**Background**

Spraying contractors and mosquito-control crews treat small fields, terraces and wet ground that a tractor can't reach. They buy from regional dealers, who also do the repairs. The dealers want a battery-powered multirotor spraying drone that they can sell, stock parts for and mend themselves. It is a mid-priced working tool: cost matters, but downtime in the season matters more.

**Goals**

- Tank of 9.5 litres; 9 kg of liquid carried.
- Dose of 1 to 1.5 L/min over a swath of about 4 m. Droplet size adjustable in flight, from mosquito fog to crop spray. No dripping when spraying stops.
- One battery charge empties a full tank at 1.2 L/min, plus two minutes of travel.
- Hover at full load on no more than 3,100 W.
- Short-term lift of at least 1.5 times the full weight, for gusts.
- A broken propeller blade or arm is exchanged in the field with hand tools.

**Constraints**

- 200 a year.
- Ready to fly with batteries and an empty tank: 14 kg.
- Supply 44.4 V nominal; users own chargers for 6-cell packs.
- Turning rotors stay within a 2.4 m circle, for take-off from a flat farm track.
- For transport it stands in a van 1.3 m wide between the wheel arches, under a shelf at 0.55 m.
- Each rotor mounting carries 120 N of lift. Landings reach three times the full weight, shared by the landing gear.
- It works outdoors in its own spray mist, in dust and light rain, and is rinsed afterwards. Electronics stay dry. Everything that touches the liquid withstands common crop-protection products.
- The filler takes the standard S60 x 6 canister cap, which farms have to hand.

# The design

**1. Loads: plan for 25 kg, not 23**

The brief allows 14 + 9 = 23 kg. Metal structure will probably exceed that, so I size flight for 25 kg: 245 N, or 61 N a rotor in the hover. Structure is sized for 120 N a rotor.

**2. Four 30-inch rotors**

Six rotors would survive a motor failure. But inside the 2.4 m circle, with 228 mm between neighbouring tips, six discs total 1.98 m² and four total 2.33 m². Hover power goes with 1/√area, so six need 8% more, plus two more drives. I take four, though one failed rotor then brings the aircraft down; whether the limits below are enough, or it must have six, is a question to the buyer. The flight controller therefore keeps it below 5 m and 6 m/s, inside a fence 30 m from people, and stops the other three rotors within half a second of one failing. If those three first push an empty 16 kg aircraft with 120 N each in the worst direction, it comes down about 25 m on; the rest covers its own reach and the error of the satellite fix. Height counts from take-off, so each field or terrace is flown from its lowest edge. Where people stand below that edge, the aircraft falls farther, so the fence lies another 1.2 m from them for each metre of drop. Left to coast, the three rotors would still turn at about half speed after half a second, so their speed controllers brake them electrically. The half second is to be tested.

- Four 762 mm propellers sweep 1.82 m². Ideal hover power is 4 x 454 W; at 60% overall efficiency that is 3,030 W. With 28-inch propellers it would be about 3,250 W, over the limit.
- The motors stand on a 990 mm square, 1,400 mm on the diagonal.

**3. Direct-drive motors**

- Need: 3,100 W / 4 x 0.85 = 660 W at the shaft. At an estimated 3,000 rpm that is 2.1 N m. The outrunner gives 2.5 N m rated and 4 N m peak, so no gearing is needed.
- The packs may give 170 A for five seconds against 70 A in the hover. Lift then rises by (170/70)^(2/3) = 1.8, to 111 N a rotor at 3.8 N m.
- Two 6901 bearings sit 23 mm apart. Lift pulls the shaft's head, a screwed retainer and the lower bearing up against a shoulder in the base.
- Each blade weighs 58 g, with its centre of mass about 160 mm out. At 4,400 rpm it pulls 0.058 x 0.16 x 461² = 1,970 N. Its 6 mm shoulder bolt is therefore held on both sides, by the bell and by a milled clamp.
- The blades fold by hand, 50° back and 100° forward, so both can lie inward over the frame.

**4. Arms that miss the middle**

Radial arms, held as deep in the hub, would cut into the corners of the electronics bay or need a larger hub. These leave the centre line 135 mm ahead of and behind the middle, at 36° to the cross axis, and free a dry bay of 276 x 200 mm.

- Each arm is an eight-sided 6063-T6 extrusion, 72 x 56 mm with a 1.2 mm wall. It gives flat seats for motor and leg, and room inside for hose, cables and speed controller.
- At the outer root bolt the moment is 120 N x 0.462 m = 55 N m. With the bolt holes taken out, I is about 109,000 mm⁴, so the stress is 55,400 x 28 / 109,000 = 14 MPa.
- The same section in carbon would save about 0.7 kg over four arms, but needs a mandrel and lay-up for each length. I choose the extrusion and pay in mass.
- Folding arm joints would add play and parts. With only the blades folded the aircraft already fits the van, so each arm slides into two split clamps 80 mm apart. Crush sleeves carry the pull of the M5 bolts past the thin walls.

**5. A sheet-metal hub with a dry room**

Deck, floor and hatch are 1 mm 5052 sheet. Two Z-shaped spars run from arm clamp to arm clamp and carry the tank below and the packs above. With two bulkheads and a foam-sealed hatch they also wall in the boards and the flight controller. Hoses and the arms' open ends lie outside, in bays that drain. The bay breathes through a water-repellent vent in its floor, so the barometer reads outside air.

**6. Spray from discs under the motors**

Pressure nozzles tie droplet size to flow. Spinning discs separate them: the pump sets the dose and disc speed sets the droplets. One 58 mm disc hangs under each motor, in the downwash.

- Flinging out 0.375 L/min takes 0.00625 kg/s x 0.029² x 1,047 = 0.0055 N m at 10,000 rpm. The motor gives 0.015 N m.
- Liquid arrives on the axis through a fixed 3 mm tube inside the hollow motor shaft, with 0.5 mm clearance all round and no rubbing seal.
- A check valve on each head opens at 0.3 bar. A full tank stands less than 0.1 m above it, about 0.01 bar, so the tank can't drain through it.

**7. Tank under the hub, filler beside it**

Under the hub the tank keeps its changing weight central and leaves the deck to the packs. The floor of its body falls at 37° or more to one outlet. A horn brings the filler out past the hub, so it is filled with the packs in place.

**8. Legs**

Each leg is a 25 x 15 x 1.5 mm tube splayed 12°. At three times the weight it takes 184 N with a 58 mm lever: 10.6 N m, or about 25 MPa at the screw holes. A stay ties each leg bracket back to the arm root.

**Making 200 a year**

- Hub sheets, spars and plates: laser cut, and folded where needed. No dedicated tools; bends need reliefs and constant radii.
- Arms and legs: extruded, sawn and drilled in jigs.
- Motor bases, bells, shafts, atomizer heads, sleeves and posts: turned. Shafts are ground afterwards.
- Arm clamps, frames, brackets and blade clamps: milled 6061-T6.
- Tank: rotationally moulded HDPE, which needs only a shell mould. Its fittings are turned HDPE, spin-welded on.
- Cones and discs: turned acetal; the cone's bore is broached and the disc's grooves are milled.
- Bought: stators and magnet rings, blades, speed controllers, disc motors, pump, flow meter, strainer, valves, couplings, cap, packs, connectors and avionics.

**Power, cables and hoses**

- Two 6-cell 16 Ah packs in series give 44.4 V. The series link passes through a pull-out key that cuts every drive.
- A 100 A slow fuse feeds the distribution board. A 12 V module feeds the spray circuit.
- Each arm has one sealed plug and one shut-off hose coupling at its root, with slack to draw it 135 mm out before they are parted.
- Liquid runs from tank to cock, strainer, pump, flow meter, manifold and four arm hoses.

**Assembly**

1. Build the motors. The upper bearing is pressed in first; the lower one slides in after the shaft and is bonded, so no pressing force passes through its balls.
2. Build the atomizers, then fill and close each arm.
3. Fit clamps, spars and bulkheads to the floor, then manifold, pump and the hoses between them and the arms.
4. Couple the arms and slide them in. Hang the tank, connect it through cock and strainer to the pump, and fit the boards and the cell monitor.
5. Close the deck, bolt the arm roots, fit stays and hatch.
6. Fit the propellers, packs and key last.

**Service**

- A blade comes off at the clamp's screws and nuts.
- An arm comes out after its two root bolts; its plug and hose coupling are then parted.
- A cock sits just before the strainer and is shut before the strainer is opened. Without it, a clogged strainer under a full tank would pour spray liquid over someone's hands. About 7 mL in the hose above still runs out, so gloves stay on.

**Check against the brief**

| Target | Verdict |
|---|---|
| 9.5 L, 9 kg | 9 kg met; 9.5 L not shown. As drawn it takes about 9.6 L when filled level, but a moulded wall 0.5 mm too thick uses up the 0.1 L to spare. The inside holds about 10 L, but the horn's roof is 6 mm below the tank's, so 0.4 L of that stays air until that roof is raised |
| 1 to 1.5 L/min | To be tested; pump estimated at 1.8 L/min at 2 bar |
| 4 m swath, droplet range | To be tested |
| No dripping | To be tested. The valves hold 0.3 against 0.01 bar, but about 0.2 mL stays in each feed tube below them and can drip. The discs must run on after the pump stops, to fling it off; that control isn't in the model yet |
| One tank per charge | To be tested. 80% of 16 Ah at 73 A, spray circuit included, is 10.5 min; 9.9 needed |
| 3,100 W | To be tested; 3,030 W worked at 25 kg, so cables of more than about 0.5 kg use up the margin: weigh them first |
| 44.4 V | Met, 2 x 22.2 V |
| Lift 1.5 times weight | To be tested; 1.8 worked with fresh packs, less near the 42 V landing limit |
| 120 N a rotor | To be tested; arm at 14 MPa |
| 14 kg | **Missed**: estimated 15.9 kg without cables. Carbon arms would still leave 15.2 kg. Question to the buyer: may it weigh 15.9 kg plus cables? |
| 2.4 m circle | Met, 2.16 m |
| Van | Met with the blades folded: 1.13 m wide of 1.3 m, and 485 mm high of 550 mm |
| Landing shock | To be tested; leg at 25 MPa |
| Dry electronics | To be tested. The cell monitor sits in the dry bay with the boards. The packs stand on its hatch, so their balance leads plug into hooded sockets on the deck. Packs and power plugs are open to the rain: a cover has yet to be drawn |
| Chemical resistance | To be tested, after a change: EPDM swells in oil-based products and polyurethane in aromatic solvents, so cap gasket and vent valve should be FKM, and the hoses lined |
| S60 x 6 cap | Met for the thread, 60 mm with 6 mm pitch. A farm's plain cap lets no air in and would starve the pump: it needs the 6 mm hole and vent valve, or the tank its own vent |
| Field repair | Met: two nuts and four screws free a blade, two bolts an arm, with hex keys and a spanner |
| Cost | Not costed; parts, work and tooling at 200 a year are still to be added up |

Weak spots that stay open:

- With cables, take-off mass passes 25 kg, where some countries' light class ends. Question to the buyer: where will it be sold, and may it fall in the heavier class there?
- The motors are open to the mist, so their bearings are ordered as 6901-2RS, with a rubber seal on each side. How long they last is to be tested.
- The suction hose hangs less than 20 mm above the ground, so take-off needs a flat surface, and a stone can catch it. An elbow at the tank's outlet should lift it, and has to be added.
- The packs have no cut-off of their own, since that would drop the aircraft. In flight nobody would hear an alarm, so a cell monitor reports every cell to the flight controller, which lands when the weakest reaches 3.5 V. It keeps the two packs isolated from each other, or its thin leads would bridge the pulled key.

To the buyer: don't release the drone for sale until everything marked "to be tested" has passed, and with it the half second in which the rotors stop. The changes named above come first. Its mass need not hold it up, if you accept it and the class it falls in.

design.py (build123d, millimetres) builds the pieces and their assembly, and ends with product, the parts list, where each made piece names the folder of its shop programs. Its other words: bodies: what moves as one, the first standing still; joins: how the copies of a body hold; joints: a tree, each at 0 in the pose drawn; holds_by: the pair that keeps a setting, or hand, or load; stops: copies that meet at the end of a range; cables: drawn only; order: each copy with the way it comes from, and how far; show: about six seconds of the product at work; comes_out: pulls right out; carries: the load of its use; yearly: how many are made in a year; spec: the ratings, loads, sizes and flows of such a product; drives: what moves each axis; tools: tool points with their payload; balances: it walks, flies, swims or balances. Part 1 of 4:

FILE: design.py
"""Four-rotor spraying drone: 1400 mm diagonal, 9.5 litre tank, a spinning disc under each motor."""

import math
from functools import cache

from build123d import *


# ---- Layout: the feet stand on z = 0; pump and lamp face -y ----
ARM_Z = 349  # height of the arms' axes
ARM_ANGLE = 36  # from the cross axis
ROOT_Y = 135  # the arms' axes cross the centre line here; places along an arm count from this point
MOTOR_R = 612  # puts the four motors on a 990 mm square
PROP_ANGLES = (56, 134, 42, 132)

HUB_X, HUB_Y, FACE_R = 221, 261, 160  # side walls, end walls, slanted walls
SHEET, BEND_R = 1, 3
WALL_H, WALL_RELIEF, WALL_LAP = 66, 0.6, 1.3  # the lap closes each corner below its bend
ARM_GAP = 42  # the slanted walls start this far from an arm's axis
FLOOR_PLAY = 0.4
POST_AT, POST_D, HUB_POST_THREAD = (200, 62), 8, (3, 9)  # threads as (size, depth)
SPARE_HOLES = ((184, -50), (184, 0), (184, 50))  # for accessories

# ---- Two spars carry tank and packs to the arms; with two bulkheads they wall in a dry bay under the hatch ----
SPAR_X, BULKHEAD_Y, WEB_BEND = 138, 100, 1.5  # the sizes below count from these inner faces of the webs
FLANGE_W, LEDGE_W, LEDGE_SCREW, SEAM_GAP = 15, 19, 14, 0.3  # flanges lie on the floor, ledges under the deck
SPAR_FLANGE_L, SPAR_RIVETS, SPAR_NUTS = 360, (25, 125, 175), (38, 166)
TAB_Z, TAB_H, TAB_END = 16, 22, 6  # a tab at each end of a spar is screwed to an arm block, so far below the arm's axis
BULKHEAD_RIVETS, BULKHEAD_NUTS, RIVET_AT, RIVET_Z, RIVET_HOLE = (35, 95), (-76, 0, 76), 9, 18, 3.1
SEAL_AT, SEAL_W, SEAL_T, SEAL_PLAY = 3, 5, 1.5, 0.5  # it lies on the ledges, in the deck's opening, and the hatch squeezes it by a third
LOOM_HOLE, LOOM_Z, MAIN_Z = 20, 359, 367
BAY_VENT_AT, BAY_VENT_HOLE, BAY_VENT_D, BAY_VENT_T = (0, 78), 8, 16, 0.4  # in the floor, sheltered by the tank: the barometer breathes through it

# ---- Arm root ----
BLOCK_W, BLOCK_H, BLOCK_T, BLOCK_GAP = 78, 62, 10, 1  # a pair of halves
BLOCK_R = (70, 150)
BLOCK_SCREW, BLOCK_THREAD, BLOCK_PLAY = 33, (4, 9), 0.2  # play beside the arm
STRAP_W, STRAP_WAIST, STRAP_T = 20, 11, 1.5
SLEEVE_D, SLEEVE_WALL, SLEEVE_NIP = 9, 1.5, 0.3  # the blocks squeeze the arm by the nip before they land on a sleeve
WALL_PLAY = 0.1  # sleeves and cross post slide through one wall and stand on the other, which their screws clamp
ROOT_PLUG, DISC_PLUG, DISC_PLUG_AT = (17, 12, 20), (7, 5, 12), (637, -5)  # their sockets lie against the arm's side wall

ARM_W, ARM_H, ARM_TOP, ARM_SIDE = 72, 56, 46, 20  # over all, and its flats
ARM_WALL, ARM_CORNER = 1.2, 3
ARM_START = 60
FRAME_T, FRAME_PLAY, FRAME_RIM, FRAME_BAR = 8, 0.5, 3, 8  # play a side in the bore as extruded
FRAME_PITCH, FRAME_SCREW, CROSS_POST_THREAD = 110, 15, (4, 10)
END_T, END_SCREW, DRAIN_D = 1.5, (21, 22), 8
BUNG_AT, BUNG_HOLE, BLANK_HOLE = 21, 12, 6
PLATE_L, PLATE_T, PLATE_BORE = 120, 3, 26
PHASE_R, PHASE_HOLE = 35, 13  # the phases drop into the arm inboard of the motor's axis
HOSE_R, HOSE_HOLE, WIRE_R, WIRE_HOLE = 598, 12, 615, 12  # a lead's plug passes its hole before the split grommet goes in
TIP_LAMP_R, TIP_LAMP_D, TIP_LAMP_H, LAMP_HOLE = 643, 38, 5, 5
ESC_R, ESC_SIZE, ESC_SCREWS = 440, (85, 34, 16), (-36, 36)

# ---- Motor: heights from the underside of its base ----
MOTOR_D, MOTOR_H = 97, 46
BASE_D, BASE_T, BASE_HUB_D, BASE_HUB_H = 92, 2, 54, 7
BASE_PCD, BASE_VENTS, BASE_VENT_D, BASE_VENT_R = 44, 8, PHASE_HOLE, PHASE_R  # four M4, and the air inlets
TUBE_D, TUBE_H, TUBE_BORE, SEAT_D = 30, 37, 21, 36
BEARING_D, BEARING_OD, BEARING_W, BEARING_PRESS = 12, 24, 6, 0.01  # 6901
STACK_Z, STACK_H, STATOR_D, YOKE_D, YOKE_BORE, SLOTS = 8, 14, 89, 69, 64, 36
DOWEL_R, DOWEL_D, DOWEL_L = 22, 3, 12  # clocks the stator and takes its torque
AIR_GAP, POLES, MAGNET_W = 0.4, 42, 5.4
RING_Z, RING_H, RING_BORE = 5, 26, 93.6
SPIGOT_Z, BELL_BORE, BELL_T, BELL_SHOULDER = 26.5, 90, 8, 6
SPOKES, SPOKE_W, WINDOW_R, WINDOW_CORNER = 6, 10, (17, 42), 3.5
VENT_Z, VENT_H, VENT_CUT_D, VENT_CUT_R = 32, 6, 40, 62  # side vents, each the bite of a disc
SHAFT_PRESS, SHAFT_HEAD_D, SHAFT_HEAD_H, PILOT_D, PILOT_H = 0.035, 15, 2, 10, 9
HEAD_RECESS, PILOT_PLAY, SHAFT_THREAD = 15.5, 0.02, (5, 12)
SHIM_D, SHIM_T, RETAINER_D, RETAINER_T = 16, 1, 15.5, 3

# ---- Propeller, 30 inch ----
BLADE_PIVOT, ROOT_D, ROOT_T = 23, 21, 5
PIVOT_D, PIVOT_L, PIVOT_HOLE = 6, 20, 6.05  # ISO 7379 shoulder screw, head under the bell's roof: blade and clamp bear on its ground shoulder
WASHER_D, WASHER_BORE, WASHER_T = 16, 6.4, 1
SPRING_D, SPRING_BORE, SPRING_T, SPRING_H = 12.5, 6.2, 0.35, 0.8  # DIN 2093 C, two in series
SPRING_NIP = 0.2  # each is squeezed so much: 120 N, and 0.3 N m of friction against 16 N m x sin(lag) that pulls a blade straight in the hover
CLAMP_D, CLAMP_END_D, CLAMP_SCREW = 30, 16, 7.5
BLADE_FOLD = (-50, 100)  # back to the bell, and forward to the clamp's hub
BLADE_ROWS = (  # radius, chord, how much of it lies ahead of the axis, pitch angle, thickness, rise
    (28, 17, 8.5, 0, 4.4, 0), (36, 18, 9, 0, 4.4, 0), (45, 24, 11, 4, 4.6, 0), (56, 40, 16, 13, 5, 0), (70, 57, 20, 18.5, 5.6, 0),
    (90, 67, 23, 20, 6, 0.5), (120, 69, 25, 18, 5.7, 1.5), (160, 64, 24, 15, 5, 3), (210, 57, 22, 12, 4.2, 4.5), (260, 48, 19, 9.5, 3.4, 6),
    (305, 39, 16, 8, 2.7, 7.5), (345, 30, 13, 7, 2, 8.5), (370, 22, 10, 7, 1.6, 9), (381, 12, 5, 7, 1.2, 9))

# ---- Leg ----
LEG_R, LEG_L, LEG_TILT = 250, 277, 12
LEG_W, LEG_T, LEG_WALL, LEG_CORNER, SOLE_T, FOOT_PRESS = 25, 15, 1.5, 1, 3, 0.06
LEG_SCREWS = ((0, 5), (-5.5, 17), (5.5, 17))  # across, and down from the top
BRACKET_SCREWS, BRACKET_END, BRACKET_T = (-39, 15), 6, 6  # from the top of the leg
BRACKET_POST, BRACKET_FILLET = (-19, -7.5), 4.2
SPIGOT_L, SPIGOT_PLAY, KNEE_SEAT = 24, 0.15, (8, 1.5)  # the seat takes the knee bolt's head
STAY_PIN, STAY_L, STAY_ANGLE, STAY_W, STAY_T = (-13, 10), 76, 17, 12, 6
FORK_W, FORK_FLOOR, FORK_TOP, PIN_HOLE = 6.4, -6.5, 21, 4.1
LUG_W, LUG_H, LUG_BACK = 14, 17, 7

# ---- Atomizer: heights from the top of its head ----
HEAD_DROP, HANGER_SCREW_Z = 115, 2  # from the arm's axis
HANGER_W, HANGER_T, HANGER_BEND, HANGER_FOOT, HANGER_LEAN = 10, 1.5, 2, 8.75, 18
HEAD_D, HEAD_H, HEAD_BORE, HEAD_ROOF = 30, 28, 26, 13.5
HEAD_WIRE_Z, HEAD_WIRE_D, HEAD_WIRE_DEPTH = 16, 9, 4  # opens on the motor's fixed base; the plug passes before the split bush goes in
SPINNER_D, SPINNER_H, SPINNER_SCREW, SPINDLE_D, SPINDLE_BORE = 23, 16, 8, 6, 4
SPINNER_BASE, SPINNER_PILOT, SPINNER_PLAY = 3, 2, 0.04  # a recess in the head's roof centres the motor on the feed tube
BUSH_D, BUSH_PRESS, BUSH_TOP, BUSH_PORT = 9, 0.03, 0.3, 8  # a stainless bush keeps the liquid off the aluminium
BUSH_FLANGE, BUSH_RECESS, BUSH_FLANGE_T = 11.8, 12, 1.5
FEED_D, FEED_WALL, FEED_L, FEED_SEAT, FEED_PLAY = 3, 0.3, 35, 5, 0.03  # passes the motor's hollow shaft with 0.5 all round
DISC_D, CONE_H, CONE_RIM, CONE_TOP_D, NECK_D, NECK_H = 58, 15, 2, 24, 17, 6
WELL_D, WELL_H, DISC_T, DISC_PCD, DISC_PILOT, DISC_PILOT_D, DISC_CUP_D = 14, 4, 3, 24, 1, 13.9, 10
SPINDLE_L, SPINDLE_FLAT = 13, 0.5  # the flat drives the cone
CIRCLIP_GROOVE, CIRCLIP_T, CIRCLIP_SLOT = 5.7, 0.7, 0.8  # DIN 471: the cone hangs on it
GROOVES, GROOVE_W, GROOVE_H, TAPPING_HOLE = 12, 2, 1, (1.7, 7.2)

# ---- Tank ----
TANK_X, TANK_Y, TANK_TOP, TANK_R, TANK_WALL, TANK_DRAFT = 173, 113, 294, 12, 3, 1.5
TANK_SIDE_Z, TANK_KEEL_Z, TANK_TIP_Z, OUTLET_Z = 228, 177, 84, 85  # its corners, inside the rounding
HORN_TOP, HORN_Y, HORN_R, HORN_ROOT_Z, HORN_END_Z = 288, 86, 10, 234, 247
FILLER_X, FILLER_FLAT = 275, 36  # leaves a finger's room between cap and hub
FILLER_D, FILLER_PITCH, FILLER_BORE, FILLER_HOLE, FILLER_FLANGE, FILLER_H = 60, 6, 46, 54, 66, 30  # canister thread S60 x 6
NECK_CHAMFER, NECK_RELIEF, CAP_THREAD = 2.5, (52.4, 12), (3, 20)  # the relief's diameter and end; the cap's thread, down from its ceiling
CAP_D, CAP_H, CAP_TOP, CAP_EDGE, CAP_VENT = 66, 25, 3, 1, 6
CAP_RIM_D, CAP_RIM_H, CAP_RIBS, CAP_RIB = 70, 9, 12, 2.4
GASKET_D, GASKET_BORE, GASKET_T, GASKET_PRESS = 61, 44, 2, 0.3
BOSS_AT, BOSS_D, BOSS_FLANGE, BOSS_HOLE, INSERT_HOLE = (131, 75), 14, 26, 10, (6, 12)  # under the spars
WELD_FLANGE_T, WELD_PLAY = 3, 0.2
OUTLET_FLANGE, OUTLET_D, OUTLET_HOLE, OUTLET_H, OUTLET_THREAD = 24, 15, 12, 10, (8, 12)  # its cone carries on the funnel
OUTLET_RING, RING_RECESS = (8, 1.5), (11.8, 1.15)  # O-ring under the barb's hexagon

# ---- Liquid circuit: hoses as (outside, bore) ----
THIN_HOSE, THICK_HOSE, HEX_H, VALVE_L = (8, 5), (12, 8), 4, 9
BARB_L, BARB_NECK, BARB_BEAD, CLIP_W = 12, 7, 0.4, 5
PUMP_Y, PUMP_PORT_Z, PUMP_AXIS_Z = -232, 276, 285
PUMP_HEAD, PUMP_MOTOR_D, PUMP_MOTOR_L = (46, 36, 56), 38, 78
PUMP_SCREWS, PUMP_FOOT_T, MOUNT_T = ((24, 24), (24, 70)), 4, 4
STRAINER_AT, STRAINER_D, STRAINER_H, STRAINER_LEAN = (-77, -222, 169), 23, 24, -14
COCK_D, COCK_L, LINK_L = 14, 18, 28  # a short link hose joins the cock to the strainer
SUCTION_LOOP = ((0, 0, 44), (-22, -48, 18), (-36, -120, 24))
MANIFOLD_X, MANIFOLD_W, MANIFOLD_H, MANIFOLD_SCREW = (-21, 31), 36, 19, 12
INLET_PORT, OUTLET_PORT, METER_D, METER_L, FEED_X = (10, 12), (6, 12), 18, 32, 114
BRANCH_X, BRANCH_Z, BRANCH_RISE, BRANCH_HOLE, GALLERY_D = 13.5, 307, 55, 20, 5
BRANCH_SIDE, BRANCH_DROP = 17, 4  # where a branch lies in its arm
HOSE_SLACK = (98, 56, 98)  # a loop under the floor pays out when an arm is drawn: its reach in x, and its two runs in y
COUPLING_R, COUPLING_D, COUPLING_L, COUPLING_NOSE, COUPLING_COLLAR = 76, 14, 20, (7, 10), (11, 6)

# ---- On the deck ----
PACK_SIZE, PACK_X, PACK_Y, PACK_CORNER = (96, 228, 69), 101, 37, 8
TRAY_L, TRAY_Y, TRAY_LIFT, TRAY_SCREWS = 166, 28, 2, ((34, -73), (34, 50))  # the straps pass between tray and hatch
TRAY_WINDOW, TRAY_PITCH, PACK_PAD, PACK_PAD_T = (50, 42), 52, (84, 160), 4
BELT_W, BELT_T, BELT_Y = 25, 1.5, (7, 98)
TRAY_EAR, EAR_PLAY = (3, 6), 0.3  # an ear beside each strap keeps the pack from sliding lengthwise
PACK_SOCKETS, SOCKET_SCREW, POLE_PITCH = ((120, -164), (-106, -158)), 13.5, 11
BALANCE_AT, BALANCE_SIZE, BALANCE_HOLE = ((86, -132), (-42, -132)), (30, 16, 11), 5
BUTTON_AT, BUTTON_D = (43, -242), 12
SOCKET_WALL, PLUG_PRESS = 1.2, 0.04
BOOT_W, BOOT_H, BOOT_PLAY = 9, 18, 0.4  # a potted boot takes a socket's terminals through the deck
KEY_AT, KEY_SCREW = (6, -243), 15
LAMP_SIZE, LAMP_Z = (28, 5, 26), 358
MAST_Y, MAST_D, MAST_WALL, MAST_L = 238, 10, 2, 137
MAST_TIP, MAST_LEAD = 0.6, (-23, 244)  # the mast goes down through deck and floor; the antenna's lead runs beside it
MAST_FOOT_D, MAST_FOOT_H, MAST_SCREW, MAST_HEAD_D, MAST_HEAD_H, MAST_SEAT = 28, 16, 10.5, 38, 26, 10
MAST_COLLAR, MAST_FLANGE_T, MAST_SOCKET, MAST_HOLE = 14, 5, 10.1, 10.3
PUCK_D, PUCK_H = 63, 16

# ---- In the hub ----
BOARD_T, BOARD_CORNER, STANDOFF_H = 1.6, 4, 8
POWER_BOARD, POWER_HOLES, ARM_SOCKET, INLET_PADS = (124, 112), (55, 49), (51, 26), (12, -38)
INLET_HOLE, TERMINAL_SIZE, XT60_PITCH, XT60_HOLE = 5, (12, 12, 8), 7.2, 4.5
LUG_T, LUG_TUBE, LUG_REACH = 2, 6.8, 20.5  # ring terminal, 10 mm2
SPRAY_BOARD, SPRAY_HOLES, SPRAY_X = (60, 84), (25, 37), 94
CONTROLLER_SIZE, FOAM_T = (72, 54, 16), 3
MODULE_SIZE, MODULE_PLACE, EAR_L, EAR_T = (46, 84, 22), (-92, 0), 8, 2  # module, fuse and sensor are screwed down by an ear at each end
RECEIVER_SIZE, RECEIVER_PLACE, SUPPLY_SIZE, SUPPLY_PLACE = (44, 26, 12), (-92, 76), (40, 24, 12), (94, 76)
MAIN_Y, FUSE_SIZE, FUSE_PITCH, SENSOR_SIZE, SENSOR_X, SENSOR_BORE = -78, (50, 22, 16), 30, (14, 26, 32), 72, 12  # a ring lug passes the bore
AERIAL_AT = (-114, 140)
MONITOR_SIZE, MONITOR_PLACE = (40, 24, 10), (32, -83)

# ---- Screws: clearance holes, and (head diameter, head height, key) ----
CLEAR = {2: 2.4, 3: 3.4, 4: 4.5, 5: 5.5, 6: 6.4}
BUTTON_HEADS = {3: (5.7, 1.65, 2), 4: (7.6, 2.2, 2.5), 5: (9.5, 2.75, 3), 6: (10.5, 3.3, 4)}
CAP_HEADS = {2: (3.8, 2, 1.5), 5: (8.5, 5, 4)}
CLINCH = {3: (4.2, 6.3, 1.5), 4: (5.4, 7.9, 2)}  # self-clinching nuts: shank, body, height
GROMMETS = {6: (9, 1.5), 12: (16, 2), 20: (25, 2)}  # by hole: flange, and its thickness
LEAD_IN, GLUE_GAP = 0.4, 0.02
DRILL_POINT = 0.3  # of the diameter
EDGE_BREAK = 0.25  # cut on the edges of deck, floor, hatch and trays before they are coated, and left undrawn

# ---- Worked out ----
COS, SIN = math.cos(math.radians(ARM_ANGLE)), math.sin(math.radians(ARM_ANGLE))
FLOOR_Z, ROOF_Z = ARM_Z - BLOCK_H / 2, ARM_Z + BLOCK_H / 2
UNDER_Z, DECK_Z = FLOOR_Z - SHEET, ROOF_Z + SHEET
BOARD_Z = FLOOR_Z + STANDOFF_H + BOARD_T
ARM_FLOOR, ARM_FLANK = ARM_WALL - ARM_H / 2, ARM_W / 2 - ARM_WALL
SLEEVE_L, SLEEVE_BORE, CROSS_POST_L = ARM_H - ARM_WALL - SLEEVE_NIP, SLEEVE_D - 2 * SLEEVE_WALL, ARM_W - ARM_WALL
FRAME_R = (MOTOR_R - FRAME_PITCH / 2, MOTOR_R + FRAME_PITCH / 2)
ARM_END = FRAME_R[1] + FRAME_T / 2
UPPER_SEAT, LOWER_SEAT = BEARING_OD - BEARING_PRESS, BEARING_OD + GLUE_GAP  # the lower bearing slides in after the shaft, and is bonded
CLAMP_GAP = ROOT_T + 2 * WASHER_T + 2 * (SPRING_H - SPRING_NIP)
CLAMP_T = PIVOT_L - BELL_T - CLAMP_GAP
LEG_TOP = SOLE_T + LEG_L * math.cos(math.radians(LEG_TILT))
BRACKET_H = ARM_Z - ARM_H / 2 - LEG_TOP
LUG_PIN = (LEG_R + STAY_PIN[0] - STAY_L * math.cos(math.radians(STAY_ANGLE)) - BLOCK_R[1],
           LEG_TOP + STAY_PIN[1] + STAY_L * math.sin(math.radians(STAY_ANGLE)) - UNDER_Z)
HANGER_H = HEAD_DROP + HANGER_SCREW_Z
BOSS_H = UNDER_Z - TANK_TOP
BRANCH_R = (BRANCH_X + BRANCH_SIDE * SIN) / COS  # a branch has risen to its arm's line here
BRANCH_Y = ROOT_Y + BRANCH_R * SIN + BRANCH_SIDE * COS
BRANCH_HOLE_Y = BRANCH_Y - (ARM_Z - BRANCH_DROP - FLOOR_Z + SHEET / 2) / math.tan(math.radians(BRANCH_RISE))
WEB_SETBACK = WEB_BEND + SHEET
MAIN_X = (PACK_SOCKETS[1][0] - POLE_PITCH / 2, PACK_SOCKETS[0][0] + POLE_PITCH / 2)  # the left pack's plus, and the right pack's minus
FUSE_AT, SENSOR_AT, PUMP_LEAD_AT = (MAIN_X[0] + FUSE_PITCH / 2, MAIN_Y), (SENSOR_X, MAIN_Y), (0, MAIN_Y)
TERMINAL_Z = BOARD_Z + TERMINAL_SIZE[2]
LUG_Z = TERMINAL_Z + LUG_TUBE / 2

ON_FLOOR = (Align.CENTER, Align.CENTER, Align.MIN)
HANGING = (Align.CENTER, Align.CENTER, Align.MAX)
FLIP = Rot(180, 0, 0)
ALONG = Location(Plane.YZ)  # lays a piece's z along an arm
QUARTERS = ((1, -1), (1, 1), (-1, 1), (-1, -1))
INNER = (1, -1, 1, -1)  # the side of each arm that faces the middle of the hub
PLANS = [Pos(0, sy * ROOT_Y) * Rot(0, 0, math.degrees(math.atan2(sy * SIN, sx * COS))) for sx, sy in QUARTERS]
LEG_LEAN = Rot(0, 0, LEG_TILT)  # the leg's axes in its bracket's outline


def four(x, y):
    return [(sx * x, sy * y) for sx, sy in QUARTERS]


def both(values):
    return [s * v for v in values for s in (-1, 1)]


def spot(place, x=0, y=0, z=0):
    return (place * Pos(x, y, z)).position


def way(place, x, y, z):
    return [round(v, 6) for v in spot(place, x, y, z) - spot(place)]


def on_arms(points):
    """Places in the hub's plan, for points given along and across an arm."""
    return [tuple(spot(plan, *p))[:2] for plan in PLANS for p in points]


POSTS = four(*POST_AT)
BLOCK_SCREWS = on_arms([(r, s * BLOCK_SCREW) for r in BLOCK_R for s in (-1, 1)])
ROOT_BOLTS = on_arms([(r, 0) for r in BLOCK_R])
BASE_SCREWS = four(BASE_PCD / 2 / math.sqrt(2), BASE_PCD / 2 / math.sqrt(2))
DISC_SCREWS = [tuple(spot(Rot(0, 0, 180 / GROOVES + turn), DISC_PCD / 2))[:2] for turn in (0, 120, 240)]  # between the grooves
STANDOFFS = four(*POWER_HOLES) + [(SPRAY_X + x, y) for x, y in four(*SPRAY_HOLES)]
PUMP_MOUNTS = [(s * x, PUMP_Y + y) for x, y in PUMP_SCREWS for s in (-1, 1)]
MANIFOLD_MOUNTS = [(0, s * MANIFOLD_SCREW) for s in (-1, 1)]
SPAR_SCREWS = both([SPAR_NUTS[0], BULKHEAD_Y + LEDGE_SCREW, SPAR_NUTS[1]])  # along a ledge; the last two lie beyond the hatch
LEDGE_SCREWS = [(s * (SPAR_X + LEDGE_SCREW), y) for s in (1, -1) for y in SPAR_SCREWS] + [(x, s * (BULKHEAD_Y + LEDGE_SCREW)) for s in (-1, 1) for x in BULKHEAD_NUTS]
RIM_SCREWS, TAIL_SCREWS = [p for p in LEDGE_SCREWS if abs(p[1]) != SPAR_NUTS[1]], four(SPAR_X + LEDGE_SCREW, SPAR_NUTS[1])
FLOOR_RIVETS = [p for y in SPAR_RIVETS for p in four(BOSS_AT[0], y)] + [p for x in BULKHEAD_RIVETS for p in four(x, BULKHEAD_Y + RIVET_AT)]
UNIT_SCREWS = [(x, y + reach) for (x, y), size in ((MODULE_PLACE, MODULE_SIZE), (FUSE_AT, FUSE_SIZE), (SENSOR_AT, SENSOR_SIZE)) for reach in both([(size[1] + EAR_L) / 2])]
TRAYS, TRAY_HOLES = [(s * PACK_X, TRAY_Y) for s in (1, -1)], [(s * x, y) for x, y in TRAY_SCREWS for s in (-1, 1)]
TRAY_MOUNTS = [(x + u, y + v) for x, y in TRAYS for u, v in TRAY_HOLES]
BELTS = [(s * PACK_X, y) for s in (1, -1) for y in BELT_Y]
SOCKET_SCREWS = [(x + s * SOCKET_SCREW, y) for x, y in PACK_SOCKETS for s in (-1, 1)]
KEY_SCREWS = [(KEY_AT[0] + s * KEY_SCREW, KEY_AT[1]) for s in (-1, 1)]
MAST_SCREWS = [(s * MAST_SCREW, MAST_Y) for s in (-1, 1)]


# ======== Shared outlines ========

def hub_corners(inset):
    x, y, r = HUB_X - inset, HUB_Y - inset, FACE_R - inset
    a, b = (r - (y - ROOT_Y) * SIN) / COS, ROOT_Y + (r - x * COS) / SIN
    return [(a, -y), (x, -b), (x, b), (a, y), (-a, y), (-x, b), (-x, -b), (-a, -y)]


def hub_walls():
    """Each wall's length, and the middle of the line where its bend starts, with x pointing outward. The front wall comes first."""
    inset = BEND_R + SHEET
    (a, y), (x, b) = hub_corners(inset)[3], hub_corners(inset)[2]
    far = x * SIN - (b - ROOT_Y) * COS - WALL_RELIEF
    walls = [(2 * (a - WALL_RELIEF), Rot(0, 0, turn) * Pos(y, 0)) for turn in (-90, 90)]
    walls += [(2 * (b - WALL_RELIEF), Rot(0, 0, turn) * Pos(x, 0)) for turn in (0, 180)]
    return walls + [(far - ARM_GAP, plan * Pos(FACE_R - inset, side * (far + ARM_GAP) / 2)) for plan, side in zip(PLANS, INNER)]


def arm_section(grow=0, wider=0):
    """The arm's eight-sided outline, grown or shrunk all round, or wider at its two sides only."""
    x, y = ARM_W / 2 + wider, ARM_SIDE / 2 - wider * (ARM_H - ARM_SIDE) / (ARM_W - ARM_TOP)
    half = [(ARM_TOP / 2, -ARM_H / 2), (x, -y), (x, y), (ARM_TOP / 2, ARM_H / 2)]
    with BuildSketch() as section:
        Polygon(*half, *[(-x, -y) for x, y in half], align=None)
        if grow:
            offset(amount=grow, kind=Kind.INTERSECTION)
        fillet(section.vertices(), ARM_CORNER + grow)
    return section.sketch


def holes(d, points):
    with BuildSketch() as sketch:
        with Locations(*points):
            Circle(d / 2)
    return sketch.sketch


def profile(*points):
    """Half of a round piece's section, as (radius, z)."""
    with BuildSketch(Plane.XZ) as sketch:
        Polygon(*points, align=None)
    return sketch.sketch


def barb_points(z, bore, way=1):
    """The outside of a hose tail that starts at z, from its root to its tip."""
    return [(bore / 2 + rise, z + way * along) for rise, along in ((0, 0), (0, BARB_NECK), (BARB_BEAD, BARB_NECK), (BARB_BEAD, BARB_NECK + 1), (-0.1, BARB_L))]


def flange_leg(width, length, *rows):
    """The flat of a flange, from the end of its bend along x; each row of holes is (diameter, x, places along the bend)."""
    with BuildSketch() as leg:
        Rectangle(width, length, align=(Align.MIN, Align.CENTER))
        for d, x, along in rows:
            add(holes(d, [(x, y) for y in along]), mode=Mode.SUBTRACT)
    return leg.sketch


def folded(web, radius, flanges):
    """A sheet with flanges. Each is (place, length, angle, leg): its bend starts at the place, whose x points outward, and turns toward the place's -z."""
    with BuildPart() as piece:
        extrude(web, amount=SHEET)
        for place, length, angle, leg in flanges:
            with BuildSketch(Plane(place * ALONG)):
                Rectangle(length, SHEET, align=(Align.CENTER, Align.MIN))
            revolve(axis=Axis(spot(place, z=-radius), spot(place, y=1) - spot(place)), revolution_arc=angle)
            extrude(place * Pos(0, 0, -radius) * Rot(0, angle, 0) * Pos(0, 0, radius) * leg, amount=SHEET)
    return piece.part


def tube(d, wall, length):
    with BuildPart() as piece:
        with BuildSketch():
            Circle(d / 2)
            Circle(d / 2 - wall, mode=Mode.SUBTRACT)
        extrude(amount=length)
    return piece.part


def tapped_post(length, thread, depth):
    with BuildPart() as post:
        Cylinder(POST_D / 2, length, align=ON_FLOOR)
        chamfer(post.edges().filter_by(GeomType.CIRCLE), LEAD_IN)
        with Locations((0, 0, 0), (0, 0, length - depth)):
            Cylinder(thread / 2, depth, align=ON_FLOOR, mode=Mode.SUBTRACT)
    return post.part


# ======== Hub ========

def bay_outline(grow):
    """Round the dry bay, so far outside its webs' inner faces."""
    with BuildSketch() as outline:
        RectangleRounded(2 * (SPAR_X + grow), 2 * (BULKHEAD_Y + grow), min(grow - 2, LEDGE_W - LEDGE_SCREW))
    return outline.sketch


def deck_plan():
    with BuildSketch() as plan:
        Polygon(*hub_corners(BEND_R + SHEET), align=None)
        add(bay_outline(SEAL_AT + SEAL_W + SEAL_PLAY), mode=Mode.SUBTRACT)
        spare = [(s * x, y) for x, y in SPARE_HOLES for s in (-1, 1)]
        add(holes(CLEAR[3], POSTS + spare + LEDGE_SCREWS + SOCKET_SCREWS + KEY_SCREWS + MAST_SCREWS), mode=Mode.SUBTRACT)
        add(holes(CLEAR[4], BLOCK_SCREWS), mode=Mode.SUBTRACT)
        add(holes(CLEAR[5], ROOT_BOLTS), mode=Mode.SUBTRACT)
        add(holes(MAST_HOLE, [(0, MAST_Y)]), mode=Mode.SUBTRACT)
        add(holes(WIRE_HOLE, [MAST_LEAD]), mode=Mode.SUBTRACT)
        add(holes(BUTTON_D + 0.2, [BUTTON_AT]), mode=Mode.SUBTRACT)
        add(holes(BALANCE_HOLE, BALANCE_AT), mode=Mode.SUBTRACT)
        with Locations(*PACK_SOCKETS, KEY_AT):  # windows for the sockets' boots
            SlotCenterToCenter(POLE_PITCH, BOOT_W + BOOT_PLAY, mode=Mode.SUBTRACT)
    return plan.sketch


def deck_flanges():
    lamp = [(LAMP_HOLE, ROOF_Z - BEND_R - LAMP_Z, [0])]  # its lead comes through the front wall
    return [(place, length, 90, flange_leg(WALL_H - BEND_R, length + 2 * WALL_LAP, *lamp * (k == 0))) for k, (length, place) in enumerate(hub_walls())]


def make_deck():
    """Deck and side walls in one folded sheet; z = 0 is the deck's underside."""
    return folded(deck_plan(), BEND_R, deck_flanges())


def make_floor():
    """The gap all round drains the wet bays."""
    with BuildPart() as floor:
        with BuildSketch() as plan:
            Polygon(*hub_corners(SHEET + FLOOR_PLAY), align=None)
            fillet(plan.vertices(), 4)
            add(holes(RIVET_HOLE, FLOOR_RIVETS), mode=Mode.SUBTRACT)
            add(holes(CLEAR[3], POSTS + STANDOFFS), mode=Mode.SUBTRACT)
            add(holes(CLEAR[4], BLOCK_SCREWS), mode=Mode.SUBTRACT)
            add(holes(CLINCH[3][0], MANIFOLD_MOUNTS + UNIT_SCREWS), mode=Mode.SUBTRACT)
            add(holes(CLINCH[4][0], PUMP_MOUNTS), mode=Mode.SUBTRACT)
            add(holes(MAST_HOLE, [(0, MAST_Y)]), mode=Mode.SUBTRACT)
            add(holes(CLEAR[5], ROOT_BOLTS + four(*BOSS_AT)), mode=Mode.SUBTRACT)
            add(holes(CLEAR[6], [AERIAL_AT]), mode=Mode.SUBTRACT)
            add(holes(WIRE_HOLE, [PUMP_LEAD_AT]), mode=Mode.SUBTRACT)
            add(holes(BAY_VENT_HOLE, [BAY_VENT_AT]), mode=Mode.SUBTRACT)
            add(holes(BRANCH_HOLE, four(BRANCH_X, BRANCH_HOLE_Y)), mode=Mode.SUBTRACT)
        extrude(amount=SHEET)
    return floor.part


def fold_up(x, y, turn):
    return Pos(x, y, SHEET) * Rot(0, 0, turn) * FLIP


WEB_EDGE = BLOCK_H / 2 - WEB_SETBACK
TAB_ANGLE, SPAR_CORNER = 90 - ARM_ANGLE, ROOT_Y + (SPAR_X * SIN - BLOCK_W / 2) / COS  # the web meets the plane of a block's end here
TAB_SETBACK = WEB_SETBACK * math.tan(math.radians(TAB_ANGLE / 2))
TAB_SCREW = BLOCK_R[1] - SPAR_X * COS - (SPAR_CORNER - ROOT_Y) * SIN - TAB_SETBACK
LOOM_HOLES, MAIN_HOLES = [(x, LOOM_Z - ARM_Z) for x in both(ARM_SOCKET[:1])], [(x, MAIN_Z - ARM_Z) for x in MAIN_X]


def spar_web():
    with BuildSketch() as web:
        Rectangle(2 * (SPAR_CORNER - TAB_SETBACK), 2 * WEB_EDGE)
        add(holes(RIVET_HOLE, four(BULKHEAD_Y + RIVET_AT, RIVET_Z)), mode=Mode.SUBTRACT)
    return web.sketch


def spar_flanges():
    row, end = SPAR_X - WEB_BEND - BOSS_AT[0], SPAR_CORNER - TAB_SETBACK
    flange = flange_leg(FLANGE_W - WEB_BEND, SPAR_FLANGE_L, (RIVET_HOLE, row, both(SPAR_RIVETS)), (CLEAR[5], row, both(BOSS_AT[1:])))
    ledge = flange_leg(LEDGE_W - WEB_SETBACK, SPAR_FLANGE_L, (CLINCH[3][0], LEDGE_SCREW - WEB_SETBACK, SPAR_SCREWS))
    tab = flange_leg(TAB_SCREW + TAB_END, TAB_H, (CLEAR[4], TAB_SCREW, [0]))
    return [(fold_up(end, -TAB_Z, 0), TAB_H, TAB_ANGLE, tab), (fold_up(-end, -TAB_Z, 180), TAB_H, TAB_ANGLE, tab),
            (Pos(0, -WEB_EDGE) * Rot(0, 0, -90), SPAR_FLANGE_L, 90, flange), (fold_up(0, WEB_EDGE, 90), SPAR_FLANGE_L, 90, ledge)]


def make_spar():
    """A Z section: the tank hangs on its flange, the hatch is screwed to its ledge. y points up, z out of the bay."""
    return folded(spar_web(), WEB_BEND, spar_flanges())


def bulkhead_web():
    with BuildSketch() as web:
        Rectangle(2 * (SPAR_X - WEB_SETBACK), 2 * WEB_EDGE)
        add(holes(LOOM_HOLE, LOOM_HOLES), mode=Mode.SUBTRACT)
        add(holes(WIRE_HOLE, MAIN_HOLES), mode=Mode.SUBTRACT)
    return web.sketch


def bulkhead_flanges():
    end, row = SPAR_X - WEB_SETBACK, RIVET_AT - WEB_SETBACK
    tab_l, flange_l = 2 * (WEB_EDGE - WEB_SETBACK), 2 * (SPAR_X - FLANGE_W - SEAM_GAP)
    tab = flange_leg(FLANGE_W - WEB_SETBACK, tab_l, (RIVET_HOLE, row, both([RIVET_Z])))
    flange = flange_leg(FLANGE_W - WEB_SETBACK, flange_l, (RIVET_HOLE, row, both(BULKHEAD_RIVETS)))
    ledge = flange_leg(LEDGE_W - WEB_SETBACK, 2 * (SPAR_X - SEAM_GAP), (CLINCH[3][0], LEDGE_SCREW - WEB_SETBACK, BULKHEAD_NUTS))
    return [(fold_up(end, 0, 0), tab_l, 90, tab), (fold_up(-end, 0, 180), tab_l, 90, tab),
            (fold_up(0, -WEB_EDGE, -90), flange_l, 90, flange), (fold_up(0, WEB_EDGE, 90), 2 * (end - SHEET), 90, ledge)]


def make_bulkhead():
    """Parts the boards from the hoses and the arms' open ends. y points up, z out of the bay."""
    return folded(bulkhead_web(), WEB_BEND, bulkhead_flanges())


def make_hatch():
    """Roofs the dry bay and carries the packs; every hole in it is filled."""
    with BuildPart() as hatch:
        with BuildSketch():
            add(bay_outline(LEDGE_W))
            add(holes(CLEAR[3], RIM_SCREWS), mode=Mode.SUBTRACT)
            add(holes(CLINCH[3][0], TRAY_MOUNTS), mode=Mode.SUBTRACT)
        extrude(amount=SHEET)
    return hatch.part


def make_hatch_seal():
    with BuildPart() as seal:
        with BuildSketch():
            add(bay_outline(SEAL_AT + SEAL_W))
            add(bay_outline(SEAL_AT), mode=Mode.SUBTRACT)
        extrude(amount=SEAL_T)
    return seal.part


def make_hub_post():
    return tapped_post(BLOCK_H, *HUB_POST_THREAD)


def block_outline():
    with BuildSketch() as outline:
        with Locations((0, (BLOCK_H + BLOCK_GAP) / 4)):
            Rectangle(BLOCK_W, (BLOCK_H - BLOCK_GAP) / 2)
        fillet(outline.vertices().group_by(Axis.Y)[-1], 2)
        add(arm_section(wider=BLOCK_PLAY), mode=Mode.SUBTRACT)
    return outline.sketch


def make_arm_block():
    """Half a clamp. One is screwed to the floor and one to the deck; the root bolt draws both tight on the arm."""
    with BuildPart() as block:
        extrude(block_outline(), amount=BLOCK_T / 2, both=True)
        chamfer([e for face in block.faces().filter_by(Axis.Z) for e in face.edges()], LEAD_IN)
        with Locations(Rot(-90, 0, 0) * Pos(0, 0, BLOCK_H / 2)):
            Hole(CLEAR[5] / 2, BLOCK_H / 2)
            with Locations((-BLOCK_SCREW, 0), (BLOCK_SCREW, 0)):
                Hole(BLOCK_THREAD[0] / 2, BLOCK_THREAD[1])
        with Locations(Pos(0, TAB_Z) * Rot(0, 90, 0)):  # for a spar's tab, at either end
            Hole(BLOCK_THREAD[0] / 2)
    return block.part


def make_root_strap():
    """Spreads the load of an arm's two bolts on the deck."""
    pitch = BLOCK_R[1] - BLOCK_R[0]
    with BuildPart() as strap:
        with BuildSketch():
            SlotCenterToCenter(pitch - STRAP_W, STRAP_W)
            SlotCenterToCenter(pitch, STRAP_WAIST)
            SlotCenterToCenter(pitch / 2, STRAP_W / 2, mode=Mode.SUBTRACT)
            add(holes(CLEAR[5], [(-pitch / 2, 0), (pitch / 2, 0)]), mode=Mode.SUBTRACT)
        extrude(amount=STRAP_T)
    return strap.part


def make_crush_sleeve():
    with BuildPart() as sleeve:
        add(tube(SLEEVE_D, SLEEVE_WALL, SLEEVE_L))
        chamfer(sleeve.edges().filter_by(GeomType.CIRCLE).group_by(SortBy.RADIUS)[-1], LEAD_IN)
    return sleeve.part


# ======== Arm ========

def arm_holes():
    """Diameter, mouth and inward direction of every hole in an arm."""
    top = [(SLEEVE_D + WALL_PLAY, r, 0) for r in BLOCK_R] + [(PHASE_HOLE, MOTOR_R - PHASE_R, 0)]
    top += [(CLEAR[4], r, s * FRAME_SCREW) for r in FRAME_R for s in (-1, 1)]
    top += [(8.5, MOTOR_R + x, y) for x, y in BASE_SCREWS]  # take the heads of the motor's screws
    bottom = [(SLEEVE_BORE, r) for r in BLOCK_R] + [(CLEAR[4], LEG_R + x) for x in BRACKET_SCREWS] + [(CLEAR[3], ESC_R + x) for x in ESC_SCREWS]
    bottom += [(HOSE_HOLE, HOSE_R), (WIRE_HOLE, WIRE_R), (LAMP_HOLE, TIP_LAMP_R)]
    return ([(d, (r, y, ARM_H / 2), (0, 0, -1)) for d, r, y in top] + [(d, (r, 0, -ARM_H / 2), (0, 0, 1)) for d, r in bottom]
            + [(d, (MOTOR_R, s * ARM_W / 2, HANGER_SCREW_Z), (0, -s, 0)) for d, s in ((CLEAR[4], -1), (POST_D + WALL_PLAY, 1))])


def make_arm():
    with BuildPart() as arm:
        with BuildSketch(Plane.YZ.offset(ARM_START)):
            add(arm_section())
            add(arm_section(-ARM_WALL), mode=Mode.SUBTRACT)
        extrude(amount=ARM_END - ARM_START)
        for d, at, way in arm_holes():
            with Locations(Plane(at, z_dir=way)):
                Cylinder(d / 2, 4 * ARM_WALL, mode=Mode.SUBTRACT)
    return arm.part


def frame_outline():
    """Its screws draw it against the top of the bore."""
    return Pos(0, FRAME_PLAY) * arm_section(-ARM_WALL - FRAME_PLAY)


def frame_window():
    x, y = ARM_FLANK - FRAME_PLAY - FRAME_RIM, -ARM_FLOOR - FRAME_BAR
    half = [(END_SCREW[0] + 2, -y), (x, -ARM_SIDE / 2 + 2), (x, ARM_SIDE / 2 - 2), (END_SCREW[0] + 2, y)]
    with BuildSketch() as window:
        Polygon(*half, *[(-u, -v) for u, v in half], align=None)
        fillet(window.vertices(), 4.5)
    return window.sketch


def make_arm_frame():
    """Four stand in each arm: two are the motor's seat, and two, upside down, the leg's. The outermost also takes the end plate."""
    with BuildPart() as frame:
        extrude(frame_outline(), amount=FRAME_T / 2, both=True)
        chamfer([e for face in frame.faces().filter_by(Axis.Z) for e in face.edges()], LEAD_IN)
        extrude(frame_window(), amount=FRAME_T, both=True, mode=Mode.SUBTRACT)
        extrude(holes(3, four(*END_SCREW)), amount=FRAME_T, both=True, mode=Mode.SUBTRACT)
        with Locations(Rot(-90, 0, 0) * Pos(0, 0, ARM_H / 2)):
            with GridLocations(FRAME_SCREW, 1, 3, 1):
                Hole(4 / 2, ARM_H / 2)
    return frame.part


def make_cross_post():
    """One side wall of the arm is squeezed between its end and the hanger, so that the atomizer stays plumb."""
    return tapped_post(CROSS_POST_L, *CROSS_POST_THREAD)


def make_end_plate():
    with BuildPart() as plate:
        with BuildSketch():
            add(arm_section())
            add(holes(CLEAR[3], four(*END_SCREW)), mode=Mode.SUBTRACT)
            add(holes(BUNG_HOLE, [(BUNG_AT, 0)]), mode=Mode.SUBTRACT)
            add(holes(BLANK_HOLE, [(-BUNG_AT, 0)]), mode=Mode.SUBTRACT)
            add(holes(DRAIN_D, [(0, -ARM_H / 2)]), mode=Mode.SUBTRACT)
        extrude(amount=END_T)
    return plate.part


def make_motor_plate():
    with BuildPart() as plate:
        with BuildSketch():
            RectangleRounded(PLATE_L, ARM_TOP - 2, 5)
            Circle(PLATE_BORE / 2, mode=Mode.SUBTRACT)
            add(holes(CLEAR[4], BASE_SCREWS + four(FRAME_PITCH / 2, FRAME_SCREW)), mode=Mode.SUBTRACT)
            add(holes(PHASE_HOLE, [(-PHASE_R, 0), (PHASE_R, 0)]), mode=Mode.SUBTRACT)
        extrude(amount=PLATE_T)
    return plate.part


# ======== Motor and propeller ========

def make_motor_base():
    upper, lower, lip = UPPER_SEAT / 2, LOWER_SEAT / 2, LEAD_IN  # seats for two 6901
    tube_r = TUBE_D / 2 - GLUE_GAP
    with BuildPart() as base:
        revolve(profile(
            (lower + lip, 0), (BASE_D / 2, 0), (BASE_D / 2, BASE_T), (BASE_HUB_D / 2, BASE_T), (BASE_HUB_D / 2, BASE_HUB_H),
            (SEAT_D / 2, BASE_HUB_H), (SEAT_D / 2, STACK_Z), (tube_r, STACK_Z), (tube_r, TUBE_H - lip), (tube_r - lip, TUBE_H),
            (upper + lip, TUBE_H), (upper, TUBE_H - lip), (upper, TUBE_H - BEARING_W), (TUBE_BORE / 2, TUBE_H - BEARING_W),
            (TUBE_BORE / 2, STACK_Z + BEARING_W), (lower, STACK_Z + BEARING_W), (lower, lip)), Axis.Z)
        extrude(holes(4, BASE_SCREWS), amount=STACK_Z, mode=Mode.SUBTRACT)
        extrude(holes(DOWEL_D, [(DOWEL_R, 0)]), amount=STACK_Z, mode=Mode.SUBTRACT)
        with PolarLocations(BASE_VENT_R, BASE_VENTS):  # cooling air comes in here; the phases leave by one
            Cylinder(BASE_VENT_D / 2, 2 * STACK_Z, mode=Mode.SUBTRACT)
    return base.part


def bell_windows():
    with BuildSketch() as windows:
        Circle(WINDOW_R[1])
        Circle(WINDOW_R[0], mode=Mode.SUBTRACT)
        with PolarLocations(MOTOR_D / 4, SPOKES):
            Rectangle(MOTOR_D / 2, SPOKE_W, mode=Mode.SUBTRACT)
        fillet(windows.vertices(), WINDOW_CORNER)
    return windows.sketch


def make_bell():
    r, spigot, roof, lip = MOTOR_D / 2, RING_BORE / 2 - GLUE_GAP, MOTOR_H - BELL_T, LEAD_IN
    with BuildPart() as bell:
        with BuildSketch(Plane.XZ) as section:
            Polygon((BEARING_D / 2, roof), (BELL_BORE / 2, roof), (BELL_BORE / 2, SPIGOT_Z), (spigot - lip, SPIGOT_Z), (spigot, SPIGOT_Z + lip),
                    (spigot, RING_Z + RING_H), (r, RING_Z + RING_H), (r, MOTOR_H), (HEAD_RECESS / 2, MOTOR_H),
                    (HEAD_RECESS / 2, MOTOR_H - SHAFT_HEAD_H), (BEARING_D / 2, MOTOR_H - SHAFT_HEAD_H), align=None)
            fillet(section.vertices().sort_by_distance((r, MOTOR_H))[0], BELL_SHOULDER)
        revolve(axis=Axis.Z)
        extrude(bell_windows(), amount=MOTOR_H, mode=Mode.SUBTRACT)
        extrude(holes(PIVOT_D + GLUE_GAP, [(-BLADE_PIVOT, 0), (BLADE_PIVOT, 0)]), amount=MOTOR_H, mode=Mode.SUBTRACT)
        extrude(holes(3, four(CLAMP_SCREW, CLAMP_SCREW)), amount=MOTOR_H, mode=Mode.SUBTRACT)
        with Locations((0, 0, VENT_Z)):
            with PolarLocations(VENT_CUT_R, SPOKES, start_angle=180 / SPOKES):
                Cylinder(VENT_CUT_D / 2, VENT_H, align=ON_FLOOR, mode=Mode.SUBTRACT)
    return bell.part


def make_motor_shaft():
    r, head, roof, top, lip = BEARING_D / 2, MOTOR_H - SHAFT_HEAD_H, MOTOR_H - BELL_T, MOTOR_H + PILOT_H, LEAD_IN
    tight, pilot, (thread, depth) = r + SHAFT_PRESS / 2, (PILOT_D - PILOT_PLAY) / 2, SHAFT_THREAD
    with BuildPart() as shaft:
        revolve(profile(
            (0, STACK_Z + depth), (thread / 2, STACK_Z + depth), (thread / 2, STACK_Z), (r - lip, STACK_Z), (r, STACK_Z + lip), (r, roof),
            (tight, roof + lip), (tight, head), (SHAFT_HEAD_D / 2, head), (SHAFT_HEAD_D / 2, MOTOR_H), (pilot, MOTOR_H), (pilot, top - lip),
            (pilot - lip, top), (0, top)), Axis.Z)
    return shaft.part


def make_retainer():
    """Carries the thrust from the shaft into the lower bearing. Its screw carries no torque: that goes from the bell to the two blade bolts."""
    return tube(RETAINER_D, (RETAINER_D - CLEAR[5]) / 2, RETAINER_T)


def clamp_outline():
    lean = math.acos((CLAMP_D - CLAMP_END_D) / 2 / BLADE_PIVOT)
    inner, outer = (Vector(math.cos(lean), math.sin(lean)) * (d / 2) for d in (CLAMP_D, CLAMP_END_D))
    with BuildSketch() as outline:
        Circle(CLAMP_D / 2)
        add(holes(CLAMP_END_D, [(-BLADE_PIVOT, 0), (BLADE_PIVOT, 0)]))
        with PolarLocations(0, 2):
            Polygon((inner.X, -inner.Y), (BLADE_PIVOT + outer.X, -outer.Y), (BLADE_PIVOT + outer.X, outer.Y), (inner.X, inner.Y), align=None)
    return outline.sketch


def make_blade_clamp():
    """z = 0 sits on the bell."""
    with BuildPart() as clamp:
        extrude(clamp_outline(), amount=CLAMP_GAP + CLAMP_T)
        with Locations((-BLADE_PIVOT, 0), (BLADE_PIVOT, 0)):
            Box(BLADE_PIVOT, CLAMP_D, CLAMP_GAP, align=ON_FLOOR, mode=Mode.SUBTRACT)
            Hole(PIVOT_HOLE / 2)  # reamed: the bolt's shoulder is in double shear
        with Locations(*four(CLAMP_SCREW, CLAMP_SCREW)):
            Hole(CLEAR[3] / 2)
        Hole(PILOT_D / 2)
    return clamp.part


# ======== Leg ========

def make_leg():
    with BuildPart() as leg:
        with BuildSketch():
            RectangleRounded(LEG_T, LEG_W, LEG_CORNER)
            Rectangle(LEG_T - 2 * LEG_WALL, LEG_W - 2 * LEG_WALL, mode=Mode.SUBTRACT)
        extrude(amount=-LEG_L - LEG_T)
        split(bisect_by=Plane(Pos(0, 0, -LEG_L) * Rot(0, LEG_TILT, 0)))
        with Locations(*[Pos(LEG_T / 2, y, -z) * Rot(0, 90, 0) for y, z in LEG_SCREWS]):
            Hole(CLEAR[3] / 2, 2 * LEG_WALL)
    return leg.part

def bracket_outline():
    half = LEG_T / 2 - LEG_WALL - SPIGOT_PLAY
    spigot = [tuple(spot(LEG_LEAN, x, y))[:2] for x, y in ((-half, 2.5), (-half, -SPIGOT_L), (half, -SPIGOT_L), (half, 5))]
    start, end, under = BRACKET_SCREWS[0] - BRACKET_END, BRACKET_SCREWS[1] + BRACKET_END, BRACKET_H - BRACKET_T
    inner, outer = BRACKET_POST
    coves = [(inner, under), spigot[0], (outer, FORK_TOP - 4), (outer, under)]
    with BuildSketch() as outline:
        Polygon((end, BRACKET_H), (start, BRACKET_H), (start, under), coves[0], (inner, 4), *spigot, *coves[2:], (end, under), align=None)
        for points, radius in ((coves, BRACKET_FILLET), ([(inner, 4), spigot[3]], 3), (spigot[1:3], 1.5)):
            fillet([outline.vertices().sort_by_distance(p)[0] for p in points], radius)
    return outline.sketch


def make_leg_bracket():
    """Hangs under the arm, takes the stay in a fork, and ends in a spigot for the leg; the origin is the top of the leg."""
    with BuildPart() as bracket:
        extrude(bracket_outline(), amount=LEG_W / 2, both=True)
        with Locations(*[LEG_LEAN * Pos(0, -SPIGOT_L, s * LEG_W / 2) for s in (-1, 1)]):  # shoulders for the leg's end
            Box(2 * LEG_T, 2 * SPIGOT_L, 2 * (LEG_WALL + SPIGOT_PLAY), mode=Mode.SUBTRACT)
        with BuildSketch(Plane.YZ.offset(FORK_FLOOR)):
            SlotCenterToCenter(2 * FORK_TOP, FORK_W)
        extrude(amount=-LEG_W, mode=Mode.SUBTRACT)
        with Locations((*STAY_PIN, LEG_W / 2)):
            CounterBoreHole(PIN_HOLE / 2, KNEE_SEAT[0] / 2, KNEE_SEAT[1])
        with Locations(*[Pos(x, BRACKET_H) * Rot(-90, 0, 0) for x in BRACKET_SCREWS]):
            Hole(CLEAR[4] / 2, BRACKET_T)
        with Locations(*[LEG_LEAN * Pos(0, -down, across) * Rot(0, 90, 0) for across, down in LEG_SCREWS]):
            Cylinder(3 / 2, LEG_T, mode=Mode.SUBTRACT)
    return bracket.part


def make_stay():
    with BuildPart() as stay:
        with BuildSketch():
            SlotCenterToCenter(STAY_L, STAY_W)
            add(holes(PIN_HOLE, [(-STAY_L / 2, 0), (STAY_L / 2, 0)]), mode=Mode.SUBTRACT)
        extrude(amount=STAY_T)
    return stay.part


def lug_outline():
    reach = LUG_PIN[0] + STAY_W / 2
    with BuildSketch() as outline:
        Circle(LUG_BACK)
        Rectangle(reach, LUG_W, align=(Align.MIN, Align.CENTER))
        with Locations((reach, 0)):
            SlotCenterToCenter(2 * STAY_W + 1, FORK_W, mode=Mode.SUBTRACT)
    return outline.sketch


def make_stay_lug():
    """The nut of an arm's outer bolt, with a fork for the stay."""
    with BuildPart() as lug:
        extrude(lug_outline(), amount=-LUG_H)
        Hole(5 / 2)
        with Locations(Pos(LUG_PIN[0], 0, LUG_PIN[1]) * Rot(90, 0, 0)):
            Hole(PIN_HOLE / 2)
    return lug.part


# ======== Atomizer ========

def hanger_line():
    """The corners of one leg of the hanger, along the middle of the strip."""
    side = (ARM_W + HANGER_T) / 2
    knee = HANGER_T / 2 + (side - HANGER_FOOT) / math.tan(math.radians(HANGER_LEAN))
    return [(HANGER_FOOT, HANGER_T / 2), (side, knee), (side, HANGER_H + HANGER_W / 2)]


def make_hanger():
    """One strip, bent to a V; the drip valve clamps it on the head."""
    with BuildPart() as hanger:
        with BuildSketch(Plane.YZ):
            with BuildLine():
                FilletPolyline(*[(-y, z) for y, z in hanger_line()[::-1]], *hanger_line(), radius=HANGER_BEND + HANGER_T / 2)
            trace(line_width=HANGER_T)
        extrude(amount=HANGER_W / 2, both=True)
        with Locations((0, 0, HANGER_T)):
            Hole(CLEAR[6] / 2, HANGER_T)
        with Locations(Pos(0, 0, HANGER_H) * Rot(90, 0, 0)):
            Hole(CLEAR[4] / 2)
    return hanger.part


HEAD_SKIRT = [(HEAD_D / 2 - 1, -HEAD_H), (HEAD_D / 2, 3 - HEAD_H)]
HEAD_SHOULDER = [(HEAD_D / 2, -1.5), (HEAD_D / 2 - 1.5, 0)]


HEAD_INSIDE = [(HEAD_BORE / 2, -HEAD_H), (HEAD_BORE / 2, -HEAD_ROOF - SPINNER_PILOT), (SPINNER_D / 2 + LEAD_IN, -HEAD_ROOF - SPINNER_PILOT),
               (SPINNER_D / 2, LEAD_IN - HEAD_ROOF - SPINNER_PILOT), (SPINNER_D / 2, -HEAD_ROOF)]


def make_atomizer_head():
    """The motor's pilot and the bush's seat are cut in one chucking."""
    recess, wire = BUSH_FLANGE_T - HEAD_ROOF, Pos(-HEAD_D / 2, 0, -HEAD_WIRE_Z) * Rot(0, 90, 0)
    with BuildPart() as head:
        revolve(profile(*HEAD_INSIDE[::-1], *HEAD_SKIRT, *HEAD_SHOULDER, (BUSH_D / 2, 0), (BUSH_D / 2, recess), (BUSH_RECESS / 2, recess),
                        (BUSH_RECESS / 2, -HEAD_ROOF)), Axis.Z)
        with Locations((-SPINNER_SCREW, 0), (SPINNER_SCREW, 0)):
            Hole(CLEAR[2] / 2)
        drilled = profile((0, 0), (HEAD_WIRE_D / 2, 0), (HEAD_WIRE_D / 2, HEAD_WIRE_DEPTH), (0, HEAD_WIRE_DEPTH + DRILL_POINT * HEAD_WIRE_D))
        revolve(wire * drilled, wire.z_axis, mode=Mode.SUBTRACT)  # for the motor's lead, and its plug
    return head.part


BUSH_OUTSIDE = [(BUSH_D / 2 - LEAD_IN, -BUSH_TOP), ((BUSH_D + BUSH_PRESS) / 2, -BUSH_TOP - LEAD_IN), ((BUSH_D + BUSH_PRESS) / 2, BUSH_FLANGE_T - HEAD_ROOF),
                (BUSH_FLANGE / 2, BUSH_FLANGE_T - HEAD_ROOF), (BUSH_FLANGE / 2, -HEAD_ROOF)]


def make_feed_bush():
    """Takes the drip valve from above, and the feed tube, which is brazed into a reamed seat, from below; z = 0 is the top of the head."""
    seat, bore, shoulder = (FEED_D + FEED_PLAY) / 2, FEED_D / 2 - FEED_WALL, FEED_SEAT - HEAD_ROOF
    with BuildPart() as bush:
        revolve(profile(*BUSH_OUTSIDE, (seat, -HEAD_ROOF), (seat, shoulder), (bore, shoulder), (bore, -BUSH_PORT), (6 / 2, -BUSH_PORT), (6 / 2, -BUSH_TOP)), Axis.Z)
    return bush.part


def make_feed_tube():
    return tube(FEED_D, FEED_WALL, FEED_L)


CONE_OUTSIDE = [(NECK_D / 2, CONE_H), (NECK_D / 2, CONE_H - NECK_H), (CONE_TOP_D / 2, CONE_H - NECK_H), (DISC_D / 2, CONE_RIM), (DISC_D / 2, 0)]


def spindle_section(d):
    with BuildSketch() as section:
        Circle(d / 2)
        with Locations((d / 2 - SPINDLE_FLAT, 0)):
            Rectangle(d, d, align=(Align.MIN, Align.CENTER), mode=Mode.SUBTRACT)
    return section.sketch


def make_disc_cone():
    """The upper half of the spinning disc; z = 0 is its underside."""
    with BuildPart() as cone:
        revolve(profile(*CONE_OUTSIDE, (WELL_D / 2, 0), (WELL_D / 2, WELL_H), (0, WELL_H), (0, CONE_H)), Axis.Z)
        extrude(spindle_section(SPINDLE_D), amount=CONE_H, mode=Mode.SUBTRACT)
        with Locations(*DISC_SCREWS):  # pilots for tapping screws
            Cylinder(TAPPING_HOLE[0] / 2, TAPPING_HOLE[1], align=ON_FLOOR, mode=Mode.SUBTRACT)
    return cone.part


def make_disc():
    """Liquid drops into the well and is flung out along the grooves; z = 0 meets the cone."""
    with BuildPart() as disc:
        Cylinder(DISC_D / 2, DISC_T, align=HANGING)
        Cylinder(DISC_PILOT_D / 2, DISC_PILOT, align=ON_FLOOR)
        with BuildSketch(Plane.XY.offset(-GROOVE_H)):
            Circle(DISC_CUP_D / 2)
            with PolarLocations(DISC_D / 2, GROOVES):
                Rectangle(DISC_D, GROOVE_W)
        extrude(amount=DISC_T, mode=Mode.SUBTRACT)
        with Locations(*DISC_SCREWS):
            Hole(CLEAR[2] / 2)
    return disc.part
